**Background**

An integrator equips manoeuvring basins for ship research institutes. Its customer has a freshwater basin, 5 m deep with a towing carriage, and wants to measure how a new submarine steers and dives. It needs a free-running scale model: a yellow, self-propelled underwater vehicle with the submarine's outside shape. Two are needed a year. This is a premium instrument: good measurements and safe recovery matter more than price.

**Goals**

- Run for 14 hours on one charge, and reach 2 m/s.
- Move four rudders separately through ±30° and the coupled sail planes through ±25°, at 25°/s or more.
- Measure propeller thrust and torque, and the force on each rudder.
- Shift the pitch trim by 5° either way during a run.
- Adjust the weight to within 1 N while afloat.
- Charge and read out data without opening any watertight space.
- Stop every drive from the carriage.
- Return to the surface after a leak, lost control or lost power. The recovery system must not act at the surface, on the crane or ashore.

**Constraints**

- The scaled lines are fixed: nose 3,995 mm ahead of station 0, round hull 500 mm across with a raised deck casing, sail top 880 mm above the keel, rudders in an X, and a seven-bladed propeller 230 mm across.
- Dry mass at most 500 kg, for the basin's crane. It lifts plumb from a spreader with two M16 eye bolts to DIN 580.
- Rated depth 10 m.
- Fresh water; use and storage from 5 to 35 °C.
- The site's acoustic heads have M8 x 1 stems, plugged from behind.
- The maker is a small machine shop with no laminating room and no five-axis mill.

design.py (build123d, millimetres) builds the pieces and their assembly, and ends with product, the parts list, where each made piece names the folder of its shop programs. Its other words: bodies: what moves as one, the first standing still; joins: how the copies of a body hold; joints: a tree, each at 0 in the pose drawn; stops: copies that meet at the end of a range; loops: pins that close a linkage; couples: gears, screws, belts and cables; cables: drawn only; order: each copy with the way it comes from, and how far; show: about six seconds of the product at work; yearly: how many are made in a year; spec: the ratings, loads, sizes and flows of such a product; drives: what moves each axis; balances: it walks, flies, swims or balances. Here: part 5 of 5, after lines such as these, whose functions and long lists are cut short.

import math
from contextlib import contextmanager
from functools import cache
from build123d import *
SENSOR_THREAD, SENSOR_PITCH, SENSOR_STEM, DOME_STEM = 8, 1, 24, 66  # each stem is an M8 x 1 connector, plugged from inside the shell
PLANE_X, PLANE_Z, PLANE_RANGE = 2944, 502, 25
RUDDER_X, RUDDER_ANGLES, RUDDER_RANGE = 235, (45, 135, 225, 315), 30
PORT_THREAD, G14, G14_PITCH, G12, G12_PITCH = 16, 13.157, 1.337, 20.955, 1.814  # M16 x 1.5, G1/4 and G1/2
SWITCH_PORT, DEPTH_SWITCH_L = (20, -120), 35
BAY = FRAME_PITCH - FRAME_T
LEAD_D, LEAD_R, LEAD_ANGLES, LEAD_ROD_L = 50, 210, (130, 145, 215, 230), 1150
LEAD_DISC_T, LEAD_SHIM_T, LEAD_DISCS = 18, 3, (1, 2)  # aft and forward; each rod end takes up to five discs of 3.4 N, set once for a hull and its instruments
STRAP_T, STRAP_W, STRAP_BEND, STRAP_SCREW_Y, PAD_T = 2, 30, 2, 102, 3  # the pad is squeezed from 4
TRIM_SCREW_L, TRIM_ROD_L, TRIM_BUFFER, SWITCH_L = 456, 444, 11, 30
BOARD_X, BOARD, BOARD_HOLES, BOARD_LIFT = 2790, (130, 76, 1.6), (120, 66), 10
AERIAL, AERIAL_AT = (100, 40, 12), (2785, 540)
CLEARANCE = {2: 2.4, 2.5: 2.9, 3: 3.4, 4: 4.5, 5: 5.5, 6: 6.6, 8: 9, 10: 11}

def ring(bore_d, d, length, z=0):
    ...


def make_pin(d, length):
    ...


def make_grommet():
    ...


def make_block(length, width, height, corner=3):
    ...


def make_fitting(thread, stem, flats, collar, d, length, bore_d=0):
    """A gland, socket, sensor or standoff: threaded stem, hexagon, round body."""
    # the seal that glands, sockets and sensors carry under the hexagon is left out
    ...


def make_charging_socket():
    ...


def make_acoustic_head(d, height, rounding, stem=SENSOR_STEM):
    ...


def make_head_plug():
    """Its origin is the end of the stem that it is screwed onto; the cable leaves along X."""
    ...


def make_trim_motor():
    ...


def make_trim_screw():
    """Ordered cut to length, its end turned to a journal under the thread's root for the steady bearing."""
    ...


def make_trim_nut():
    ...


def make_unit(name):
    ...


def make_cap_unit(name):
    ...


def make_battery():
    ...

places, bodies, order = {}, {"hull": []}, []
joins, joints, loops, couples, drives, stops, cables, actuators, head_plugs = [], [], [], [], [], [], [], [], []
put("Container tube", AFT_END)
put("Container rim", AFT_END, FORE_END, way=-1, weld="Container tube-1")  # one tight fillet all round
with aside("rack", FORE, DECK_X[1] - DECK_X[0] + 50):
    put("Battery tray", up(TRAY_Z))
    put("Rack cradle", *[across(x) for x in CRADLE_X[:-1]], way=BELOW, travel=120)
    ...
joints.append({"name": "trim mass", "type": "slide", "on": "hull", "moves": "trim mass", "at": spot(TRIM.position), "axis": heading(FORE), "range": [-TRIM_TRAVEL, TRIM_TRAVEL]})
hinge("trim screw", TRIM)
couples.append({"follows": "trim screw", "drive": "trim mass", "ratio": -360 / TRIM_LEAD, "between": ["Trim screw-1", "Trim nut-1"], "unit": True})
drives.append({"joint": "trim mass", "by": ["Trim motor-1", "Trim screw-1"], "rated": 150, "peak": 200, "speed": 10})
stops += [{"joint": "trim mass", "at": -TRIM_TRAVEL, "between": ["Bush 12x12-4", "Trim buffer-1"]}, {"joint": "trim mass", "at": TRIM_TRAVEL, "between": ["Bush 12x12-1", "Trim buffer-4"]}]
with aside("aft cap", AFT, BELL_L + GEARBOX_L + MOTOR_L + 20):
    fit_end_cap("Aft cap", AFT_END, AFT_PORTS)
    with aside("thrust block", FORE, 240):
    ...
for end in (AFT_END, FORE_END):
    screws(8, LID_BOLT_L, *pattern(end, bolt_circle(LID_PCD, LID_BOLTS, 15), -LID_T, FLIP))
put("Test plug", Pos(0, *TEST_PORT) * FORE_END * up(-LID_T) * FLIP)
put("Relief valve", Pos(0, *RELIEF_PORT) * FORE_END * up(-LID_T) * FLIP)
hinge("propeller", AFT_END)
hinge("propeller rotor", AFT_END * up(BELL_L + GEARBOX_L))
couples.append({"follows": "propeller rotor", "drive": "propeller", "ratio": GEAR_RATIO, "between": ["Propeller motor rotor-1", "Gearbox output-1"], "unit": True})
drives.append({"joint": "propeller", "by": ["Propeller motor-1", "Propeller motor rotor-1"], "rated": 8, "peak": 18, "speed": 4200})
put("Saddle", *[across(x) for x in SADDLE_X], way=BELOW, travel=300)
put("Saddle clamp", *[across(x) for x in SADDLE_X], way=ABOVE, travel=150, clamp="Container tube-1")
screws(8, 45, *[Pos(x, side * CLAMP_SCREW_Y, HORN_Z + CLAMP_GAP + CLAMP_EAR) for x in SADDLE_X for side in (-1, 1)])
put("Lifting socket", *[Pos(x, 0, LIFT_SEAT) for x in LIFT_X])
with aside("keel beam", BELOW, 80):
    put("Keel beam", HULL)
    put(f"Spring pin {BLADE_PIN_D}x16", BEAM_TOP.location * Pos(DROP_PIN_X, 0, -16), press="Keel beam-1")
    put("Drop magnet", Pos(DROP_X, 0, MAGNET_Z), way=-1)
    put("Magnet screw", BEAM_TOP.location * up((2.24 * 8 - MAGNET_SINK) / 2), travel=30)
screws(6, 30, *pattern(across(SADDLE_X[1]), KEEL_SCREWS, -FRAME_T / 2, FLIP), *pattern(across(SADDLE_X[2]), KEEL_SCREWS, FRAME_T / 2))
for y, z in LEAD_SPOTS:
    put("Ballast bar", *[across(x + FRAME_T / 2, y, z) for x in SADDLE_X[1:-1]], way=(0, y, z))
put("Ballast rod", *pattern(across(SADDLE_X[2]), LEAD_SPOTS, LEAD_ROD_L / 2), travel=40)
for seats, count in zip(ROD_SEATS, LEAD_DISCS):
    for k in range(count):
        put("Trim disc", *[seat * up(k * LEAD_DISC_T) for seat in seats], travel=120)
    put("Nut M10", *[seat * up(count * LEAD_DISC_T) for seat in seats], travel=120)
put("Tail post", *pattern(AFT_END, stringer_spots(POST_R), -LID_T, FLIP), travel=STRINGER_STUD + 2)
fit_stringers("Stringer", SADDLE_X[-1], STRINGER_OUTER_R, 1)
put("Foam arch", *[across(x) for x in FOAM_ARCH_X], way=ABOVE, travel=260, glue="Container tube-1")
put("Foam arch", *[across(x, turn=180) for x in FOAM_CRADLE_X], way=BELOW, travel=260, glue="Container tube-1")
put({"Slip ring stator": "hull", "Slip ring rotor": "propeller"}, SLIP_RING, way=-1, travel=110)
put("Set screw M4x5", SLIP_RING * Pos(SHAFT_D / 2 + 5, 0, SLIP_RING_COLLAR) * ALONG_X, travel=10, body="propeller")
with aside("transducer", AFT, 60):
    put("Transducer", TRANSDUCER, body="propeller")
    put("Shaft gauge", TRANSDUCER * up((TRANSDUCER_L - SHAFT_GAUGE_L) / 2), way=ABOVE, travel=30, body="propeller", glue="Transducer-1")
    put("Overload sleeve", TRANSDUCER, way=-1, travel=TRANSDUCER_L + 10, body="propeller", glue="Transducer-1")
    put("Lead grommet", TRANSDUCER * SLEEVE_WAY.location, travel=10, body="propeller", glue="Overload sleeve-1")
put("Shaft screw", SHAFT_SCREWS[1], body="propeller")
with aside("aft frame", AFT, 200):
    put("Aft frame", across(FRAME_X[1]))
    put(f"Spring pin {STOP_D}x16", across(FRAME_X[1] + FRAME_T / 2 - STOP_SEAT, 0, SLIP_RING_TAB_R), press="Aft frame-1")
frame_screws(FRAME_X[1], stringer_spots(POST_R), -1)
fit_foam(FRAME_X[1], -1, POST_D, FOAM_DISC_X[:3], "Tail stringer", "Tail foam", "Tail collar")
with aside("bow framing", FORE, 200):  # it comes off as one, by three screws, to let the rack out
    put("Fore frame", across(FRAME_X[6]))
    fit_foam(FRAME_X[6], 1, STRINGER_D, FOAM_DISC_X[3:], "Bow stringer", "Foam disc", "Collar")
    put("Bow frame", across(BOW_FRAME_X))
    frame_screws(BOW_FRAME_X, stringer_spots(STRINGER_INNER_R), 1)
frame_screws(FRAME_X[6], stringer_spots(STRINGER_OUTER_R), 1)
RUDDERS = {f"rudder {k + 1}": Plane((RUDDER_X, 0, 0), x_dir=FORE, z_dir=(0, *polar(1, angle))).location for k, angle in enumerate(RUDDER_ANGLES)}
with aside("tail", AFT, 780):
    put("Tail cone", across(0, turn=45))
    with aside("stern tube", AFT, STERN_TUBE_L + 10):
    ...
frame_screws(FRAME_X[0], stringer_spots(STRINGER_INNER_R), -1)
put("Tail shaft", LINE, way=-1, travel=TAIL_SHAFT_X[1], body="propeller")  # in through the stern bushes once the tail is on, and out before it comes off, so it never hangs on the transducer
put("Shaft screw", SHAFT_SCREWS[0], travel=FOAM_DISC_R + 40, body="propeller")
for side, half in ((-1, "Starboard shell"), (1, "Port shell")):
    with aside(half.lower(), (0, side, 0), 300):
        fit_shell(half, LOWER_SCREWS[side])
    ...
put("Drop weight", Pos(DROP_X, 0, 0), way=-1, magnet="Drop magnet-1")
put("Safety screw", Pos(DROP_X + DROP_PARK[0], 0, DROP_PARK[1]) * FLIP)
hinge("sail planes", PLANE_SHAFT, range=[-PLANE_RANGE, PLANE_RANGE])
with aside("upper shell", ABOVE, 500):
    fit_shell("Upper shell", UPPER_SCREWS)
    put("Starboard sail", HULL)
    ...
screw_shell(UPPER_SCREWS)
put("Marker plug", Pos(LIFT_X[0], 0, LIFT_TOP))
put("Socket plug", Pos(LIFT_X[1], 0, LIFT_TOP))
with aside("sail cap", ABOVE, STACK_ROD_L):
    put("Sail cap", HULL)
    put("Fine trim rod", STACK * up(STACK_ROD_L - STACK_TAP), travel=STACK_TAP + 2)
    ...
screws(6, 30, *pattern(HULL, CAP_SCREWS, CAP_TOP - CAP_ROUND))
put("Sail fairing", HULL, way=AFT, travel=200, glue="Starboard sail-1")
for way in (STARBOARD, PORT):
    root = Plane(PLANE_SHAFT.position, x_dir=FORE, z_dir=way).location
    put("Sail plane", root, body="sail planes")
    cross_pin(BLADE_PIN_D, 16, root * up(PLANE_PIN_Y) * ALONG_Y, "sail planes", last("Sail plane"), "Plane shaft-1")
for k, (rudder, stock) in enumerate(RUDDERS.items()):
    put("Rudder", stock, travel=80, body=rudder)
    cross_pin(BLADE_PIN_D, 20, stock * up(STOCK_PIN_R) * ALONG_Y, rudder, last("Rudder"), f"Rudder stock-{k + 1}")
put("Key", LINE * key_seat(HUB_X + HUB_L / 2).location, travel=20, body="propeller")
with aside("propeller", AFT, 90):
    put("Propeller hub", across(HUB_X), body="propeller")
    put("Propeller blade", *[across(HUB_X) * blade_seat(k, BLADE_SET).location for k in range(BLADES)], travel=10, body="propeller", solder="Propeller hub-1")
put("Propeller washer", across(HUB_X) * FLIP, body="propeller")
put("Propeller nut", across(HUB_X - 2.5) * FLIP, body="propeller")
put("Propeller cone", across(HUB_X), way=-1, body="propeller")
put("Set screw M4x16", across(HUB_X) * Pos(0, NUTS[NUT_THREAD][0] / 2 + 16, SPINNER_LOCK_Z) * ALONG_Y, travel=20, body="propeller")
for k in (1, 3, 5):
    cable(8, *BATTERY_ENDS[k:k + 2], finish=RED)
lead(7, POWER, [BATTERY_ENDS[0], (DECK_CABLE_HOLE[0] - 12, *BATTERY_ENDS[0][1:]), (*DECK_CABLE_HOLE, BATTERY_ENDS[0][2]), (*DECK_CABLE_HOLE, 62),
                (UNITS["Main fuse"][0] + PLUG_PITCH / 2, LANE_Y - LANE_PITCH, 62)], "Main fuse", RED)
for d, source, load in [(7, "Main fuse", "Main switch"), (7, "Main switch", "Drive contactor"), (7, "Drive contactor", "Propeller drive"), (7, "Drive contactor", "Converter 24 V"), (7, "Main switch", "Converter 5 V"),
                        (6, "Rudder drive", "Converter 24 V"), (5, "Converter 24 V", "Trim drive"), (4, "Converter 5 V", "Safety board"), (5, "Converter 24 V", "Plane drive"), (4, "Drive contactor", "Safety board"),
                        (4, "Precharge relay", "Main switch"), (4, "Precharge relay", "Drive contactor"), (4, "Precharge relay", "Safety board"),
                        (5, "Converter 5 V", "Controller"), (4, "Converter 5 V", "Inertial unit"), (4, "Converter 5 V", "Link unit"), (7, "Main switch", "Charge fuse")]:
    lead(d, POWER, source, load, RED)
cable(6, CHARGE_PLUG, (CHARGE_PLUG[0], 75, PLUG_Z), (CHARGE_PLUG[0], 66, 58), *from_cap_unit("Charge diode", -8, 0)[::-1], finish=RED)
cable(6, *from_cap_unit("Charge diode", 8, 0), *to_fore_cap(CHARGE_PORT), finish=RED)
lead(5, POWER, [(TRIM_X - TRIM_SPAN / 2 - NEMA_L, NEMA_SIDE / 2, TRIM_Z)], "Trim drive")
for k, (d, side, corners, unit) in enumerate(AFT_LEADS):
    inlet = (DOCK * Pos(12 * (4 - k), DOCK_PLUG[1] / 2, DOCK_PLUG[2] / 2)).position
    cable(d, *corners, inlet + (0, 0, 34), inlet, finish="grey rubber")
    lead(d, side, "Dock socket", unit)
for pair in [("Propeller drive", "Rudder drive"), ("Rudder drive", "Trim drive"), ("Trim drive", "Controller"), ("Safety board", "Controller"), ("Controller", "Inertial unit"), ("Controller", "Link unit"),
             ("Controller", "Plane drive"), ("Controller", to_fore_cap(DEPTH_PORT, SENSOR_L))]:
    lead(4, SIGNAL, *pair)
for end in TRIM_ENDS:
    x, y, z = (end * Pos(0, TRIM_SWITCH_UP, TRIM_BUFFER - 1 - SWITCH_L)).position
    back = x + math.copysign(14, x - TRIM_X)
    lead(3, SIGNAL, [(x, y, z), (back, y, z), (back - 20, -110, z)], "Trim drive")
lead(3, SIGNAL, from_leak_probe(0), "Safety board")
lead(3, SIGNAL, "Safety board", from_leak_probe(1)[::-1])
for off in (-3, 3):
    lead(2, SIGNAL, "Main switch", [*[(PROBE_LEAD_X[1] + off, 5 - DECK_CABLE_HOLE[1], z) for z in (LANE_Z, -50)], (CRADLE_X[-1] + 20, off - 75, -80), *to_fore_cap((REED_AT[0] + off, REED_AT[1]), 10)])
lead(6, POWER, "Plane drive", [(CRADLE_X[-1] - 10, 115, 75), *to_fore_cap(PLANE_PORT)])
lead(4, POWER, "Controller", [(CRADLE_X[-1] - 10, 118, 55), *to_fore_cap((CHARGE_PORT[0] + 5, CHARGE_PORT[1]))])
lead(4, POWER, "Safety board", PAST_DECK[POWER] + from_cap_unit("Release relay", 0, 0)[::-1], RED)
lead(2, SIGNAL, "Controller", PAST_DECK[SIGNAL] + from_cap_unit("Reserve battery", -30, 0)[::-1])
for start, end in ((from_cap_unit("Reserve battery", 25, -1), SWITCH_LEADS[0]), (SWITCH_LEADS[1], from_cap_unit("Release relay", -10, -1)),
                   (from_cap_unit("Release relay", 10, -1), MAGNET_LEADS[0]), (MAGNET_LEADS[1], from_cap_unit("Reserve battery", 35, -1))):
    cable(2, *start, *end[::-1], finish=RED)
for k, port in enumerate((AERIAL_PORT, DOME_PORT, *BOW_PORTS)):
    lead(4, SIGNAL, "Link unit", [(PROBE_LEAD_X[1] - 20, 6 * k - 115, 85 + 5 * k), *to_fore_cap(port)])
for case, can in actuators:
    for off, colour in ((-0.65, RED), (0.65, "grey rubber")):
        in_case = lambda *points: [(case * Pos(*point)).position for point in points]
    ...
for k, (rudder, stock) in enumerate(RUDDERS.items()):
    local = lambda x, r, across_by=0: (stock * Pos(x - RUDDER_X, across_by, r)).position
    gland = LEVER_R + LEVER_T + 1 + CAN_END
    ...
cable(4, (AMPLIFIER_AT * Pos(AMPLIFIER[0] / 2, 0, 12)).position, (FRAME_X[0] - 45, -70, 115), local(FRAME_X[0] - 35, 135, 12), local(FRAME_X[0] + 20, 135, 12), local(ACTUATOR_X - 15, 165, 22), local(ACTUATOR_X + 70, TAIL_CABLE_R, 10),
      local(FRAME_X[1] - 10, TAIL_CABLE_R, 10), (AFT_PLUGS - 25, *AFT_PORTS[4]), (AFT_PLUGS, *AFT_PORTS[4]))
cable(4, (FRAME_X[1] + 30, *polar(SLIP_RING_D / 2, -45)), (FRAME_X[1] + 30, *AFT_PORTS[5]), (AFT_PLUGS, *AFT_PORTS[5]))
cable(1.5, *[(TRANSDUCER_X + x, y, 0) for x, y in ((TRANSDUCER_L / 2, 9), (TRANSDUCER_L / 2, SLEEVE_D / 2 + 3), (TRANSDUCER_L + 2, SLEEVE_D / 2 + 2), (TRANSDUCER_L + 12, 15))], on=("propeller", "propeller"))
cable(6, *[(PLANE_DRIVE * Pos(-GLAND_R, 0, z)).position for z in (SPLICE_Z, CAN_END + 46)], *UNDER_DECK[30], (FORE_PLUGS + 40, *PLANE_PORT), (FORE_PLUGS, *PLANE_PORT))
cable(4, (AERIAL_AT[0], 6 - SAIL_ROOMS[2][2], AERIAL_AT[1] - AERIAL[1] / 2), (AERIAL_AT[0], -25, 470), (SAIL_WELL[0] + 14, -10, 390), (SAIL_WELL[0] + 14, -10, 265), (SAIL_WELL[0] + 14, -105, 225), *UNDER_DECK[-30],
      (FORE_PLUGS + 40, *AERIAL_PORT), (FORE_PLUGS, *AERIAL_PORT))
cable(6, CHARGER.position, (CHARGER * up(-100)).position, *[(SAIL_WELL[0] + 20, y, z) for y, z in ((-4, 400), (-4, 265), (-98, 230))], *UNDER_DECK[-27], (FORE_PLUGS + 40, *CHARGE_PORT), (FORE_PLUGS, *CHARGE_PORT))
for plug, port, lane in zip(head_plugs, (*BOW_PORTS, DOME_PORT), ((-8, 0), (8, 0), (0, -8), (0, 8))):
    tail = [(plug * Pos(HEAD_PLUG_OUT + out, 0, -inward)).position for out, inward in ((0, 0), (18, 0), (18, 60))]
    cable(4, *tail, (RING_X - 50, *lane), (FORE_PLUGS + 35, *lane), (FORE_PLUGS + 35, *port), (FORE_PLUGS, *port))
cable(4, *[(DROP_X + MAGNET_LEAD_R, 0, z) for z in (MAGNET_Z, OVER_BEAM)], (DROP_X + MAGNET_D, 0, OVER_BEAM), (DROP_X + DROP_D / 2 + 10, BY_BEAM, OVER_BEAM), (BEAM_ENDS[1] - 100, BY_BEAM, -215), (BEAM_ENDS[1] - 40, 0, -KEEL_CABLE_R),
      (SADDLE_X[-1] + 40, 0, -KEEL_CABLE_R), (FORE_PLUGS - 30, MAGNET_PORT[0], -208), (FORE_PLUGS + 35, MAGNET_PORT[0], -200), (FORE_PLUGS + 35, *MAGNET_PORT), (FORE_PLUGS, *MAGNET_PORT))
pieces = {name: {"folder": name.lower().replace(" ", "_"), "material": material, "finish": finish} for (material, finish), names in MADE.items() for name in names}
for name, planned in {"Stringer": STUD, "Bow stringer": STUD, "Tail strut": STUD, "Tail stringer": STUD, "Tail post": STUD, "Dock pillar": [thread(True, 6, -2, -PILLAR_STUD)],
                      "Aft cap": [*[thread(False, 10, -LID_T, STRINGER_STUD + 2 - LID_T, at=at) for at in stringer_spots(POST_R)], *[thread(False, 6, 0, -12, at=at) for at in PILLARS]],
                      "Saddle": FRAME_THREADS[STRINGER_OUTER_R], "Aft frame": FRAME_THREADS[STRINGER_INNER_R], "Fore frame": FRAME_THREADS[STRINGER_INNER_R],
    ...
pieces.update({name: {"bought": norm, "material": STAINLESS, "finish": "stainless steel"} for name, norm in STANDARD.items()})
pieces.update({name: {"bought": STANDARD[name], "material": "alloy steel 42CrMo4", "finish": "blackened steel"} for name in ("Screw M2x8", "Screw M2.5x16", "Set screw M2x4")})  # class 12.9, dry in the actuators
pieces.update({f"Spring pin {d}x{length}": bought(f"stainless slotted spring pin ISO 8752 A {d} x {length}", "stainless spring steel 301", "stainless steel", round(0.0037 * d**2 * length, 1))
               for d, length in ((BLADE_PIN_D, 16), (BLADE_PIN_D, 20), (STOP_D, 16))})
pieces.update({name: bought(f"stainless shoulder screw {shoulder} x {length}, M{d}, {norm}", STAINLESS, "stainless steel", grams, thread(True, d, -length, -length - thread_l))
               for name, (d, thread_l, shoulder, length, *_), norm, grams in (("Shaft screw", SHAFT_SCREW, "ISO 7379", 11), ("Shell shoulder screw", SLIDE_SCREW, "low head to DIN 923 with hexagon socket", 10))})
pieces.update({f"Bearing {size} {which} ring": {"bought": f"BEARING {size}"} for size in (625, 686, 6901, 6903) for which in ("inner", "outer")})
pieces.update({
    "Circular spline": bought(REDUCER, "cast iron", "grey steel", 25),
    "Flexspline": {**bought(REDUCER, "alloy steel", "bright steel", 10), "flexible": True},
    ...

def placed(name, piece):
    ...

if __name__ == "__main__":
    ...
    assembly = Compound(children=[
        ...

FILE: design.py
        *placed("Nose sensor", make_acoustic_head(30, 14, 6)),  # Nose sensor
        *placed("Link transducer", make_acoustic_head(42, 20, 14, DOME_STEM)),  # Link transducer
        *placed("Head plug", make_head_plug()),  # Head plug
        *placed("Aerial", make_block(*AERIAL)),  # Aerial
        *placed("Ballast bar", ring(CLEARANCE[10], LEAD_D, BAY)),  # Ballast bar
        *placed("Trim disc", ring(CLEARANCE[10], LEAD_D, LEAD_DISC_T)),  # Trim disc
        *placed("Fine trim disc", ring(CLEARANCE[10], LEAD_D, LEAD_SHIM_T)),  # Fine trim disc
        *placed("Trim motor", make_trim_motor()),  # Trim motor
        *placed("Trim screw", make_trim_screw()),  # Trim screw
        *placed("Trim nut", make_trim_nut()),  # Trim nut
        *placed("Guide rod", make_pin(12, TRIM_ROD_L)),  # Guide rod
        *placed("Trim buffer", ring(12, 20, TRIM_BUFFER)),  # Trim buffer
        *placed("Grommet", make_grommet()),  # Grommet
        *placed("Battery pad", make_block(STRAP_W, 150, PAD_T + 1)),  # Battery pad
        *placed("Limit switch", ring(0, 8, SWITCH_L, -SWITCH_L)),  # Limit switch
        *placed("Standoff", make_fitting(3, 6, 5.5, BOARD_LIFT, 5, BOARD_LIFT, 3)),  # Standoff
        *placed("Battery", make_battery()),  # Battery
        *placed("Main fuse", make_unit("Main fuse")),  # Main fuse
        *placed("Charge fuse", make_unit("Charge fuse")),  # Charge fuse
        *placed("Charge diode", make_cap_unit("Charge diode")),  # Charge diode
        *placed("Reserve battery", make_cap_unit("Reserve battery")),  # Reserve battery
        *placed("Release relay", make_cap_unit("Release relay")),  # Release relay
        *placed("Depth switch", make_fitting(G14, 12, 22, 10, 21, DEPTH_SWITCH_L)),  # Depth switch
        *placed("Charging socket", make_charging_socket()),  # Charging socket
        *placed("Main switch", make_unit("Main switch")),  # Main switch
        *placed("Drive contactor", make_unit("Drive contactor")),  # Drive contactor
        *placed("Precharge relay", make_unit("Precharge relay")),  # Precharge relay
        *placed("Propeller drive", make_unit("Propeller drive")),  # Propeller drive
        *placed("Rudder drive", make_unit("Rudder drive")),  # Rudder drive
        *placed("Plane drive", make_unit("Plane drive")),  # Plane drive
        *placed("Trim drive", make_unit("Trim drive")),  # Trim drive
        *placed("Converter 24 V", make_unit("Converter 24 V")),  # Converter 24 V
        *placed("Converter 5 V", make_unit("Converter 5 V")),  # Converter 5 V
        *placed("Controller", make_unit("Controller")),  # Controller
        *placed("Inertial unit", make_unit("Inertial unit")),  # Inertial unit
        *placed("Link unit", make_unit("Link unit")),  # Link unit
    ])

# Supply rails and what they feed
#   48 V, four battery modules in parallel (52 Ah, 60 A), 30 A fuse, main switch worked by a magnet at the reed switch; 7 mm leads of 2 x 2.5 mm2 carry 26 A at full rated load
#       the main switch trips before the fuse blows and is reset from outside; the socket under the sail cap also carries the controller's Ethernet, so the hull stays shut in daily work
#       the charger feeds this rail from that socket through the fore cap, a blocking diode and a 15 A fuse; the socket and its wet cable are dead without it
#       behind the contactor, which the precharge relay bridges for 0.4 s before it closes: the 24 V converter, and the propeller drive (20 A, 40 A peak in the motor's phases)
#       with its motor on a 7 mm lead and its encoder on a 5 mm lead; all leads to the aft cap pass the dock
#   24 V 25 A, converter: rudder drive (4 x 2.7 A) and plane drive (2.7 A), held to 4.2 A or 11 N m an axis, each to its actuator's motor, Hall sensors and encoder on one 6 mm cable through a cap;
#       trim drive (1.7 A) to the stepper and its two limit switches
#   5 V 10 A, converter ahead of the contactor: controller (3 A) with both depth sensors, the rudder gauges' amplifier and the shaft gauge's slip ring; inertial unit (1.2 A);
#       link unit (1.6 A) with aerial and four transducers
#   24 V 1.5 A, second output of that converter: safety board (0.25 A) to the coils of contactor, precharge relay and release relay, and to both leak probes
#   24 V 1.5 Ah, reserve battery: the drop magnet's coil (0.5 A) alone, through the depth switch and the release relay's normally closed contact; the controller reads its voltage before it arms
#   Stop: the button is on the carriage. It, a lost link or a low battery ends the controller's heartbeat; then, or on a leak, the safety board drops the contactor, which cuts all seven drives.
#       They stay off until the board is armed again through the contactor's mirror contact. There are no brakes and no fans.
#   Recovery: the board holds the release relay open. A leak, the controller's order, 10 s without its life signal, or any loss of the main supply lets it close, and the keel weight goes.
#       The depth switch is open until it lies 1.4 m deep, so nothing can release the weight afloat, on the crane or ashore, and the coil goes off as the model comes up.
product = {
    "name": "Free-running submarine model (underwater vehicle)",
    "yearly": 2,  # an estimate
    "pieces": pieces,
    "bodies": bodies,
    "joins": joins,
    "joints": joints,
    "stops": stops,
    "loops": loops,
    "couples": couples,
    "drives": drives,
    "balances": True,  # it swims; ashore it lies in a cradle
    "cables": cables,
    "order": order,
    "show": [{"move": {"propeller": 720, "sail planes": PLANE_RANGE, "trim mass": 15, **dict(zip(RUDDERS, (-20, -20, 20, 20)))}, "seconds": 1.5},  # dive
             {"move": {"propeller": 1680, "sail planes": 0, "trim mass": 0, **dict(zip(RUDDERS, (RUDDER_RANGE, -RUDDER_RANGE, -RUDDER_RANGE, RUDDER_RANGE)))}, "seconds": 2},  # turn
             {"move": {"propeller": 2640, "sail planes": -PLANE_RANGE, "trim mass": -10, **dict(zip(RUDDERS, (20, 20, -20, -20)))}, "seconds": 2},  # rise
             {"move": {"propeller": 3240, "sail planes": 0, "trim mass": 0, **dict.fromkeys(RUDDERS, 0)}, "seconds": 1.2}],
    "spec": {"grams": 450000, "depth_m": 10, "volts": 48, "watts": 170, "run_hours": 14},  # the dry mass and the mean draw are estimates
}
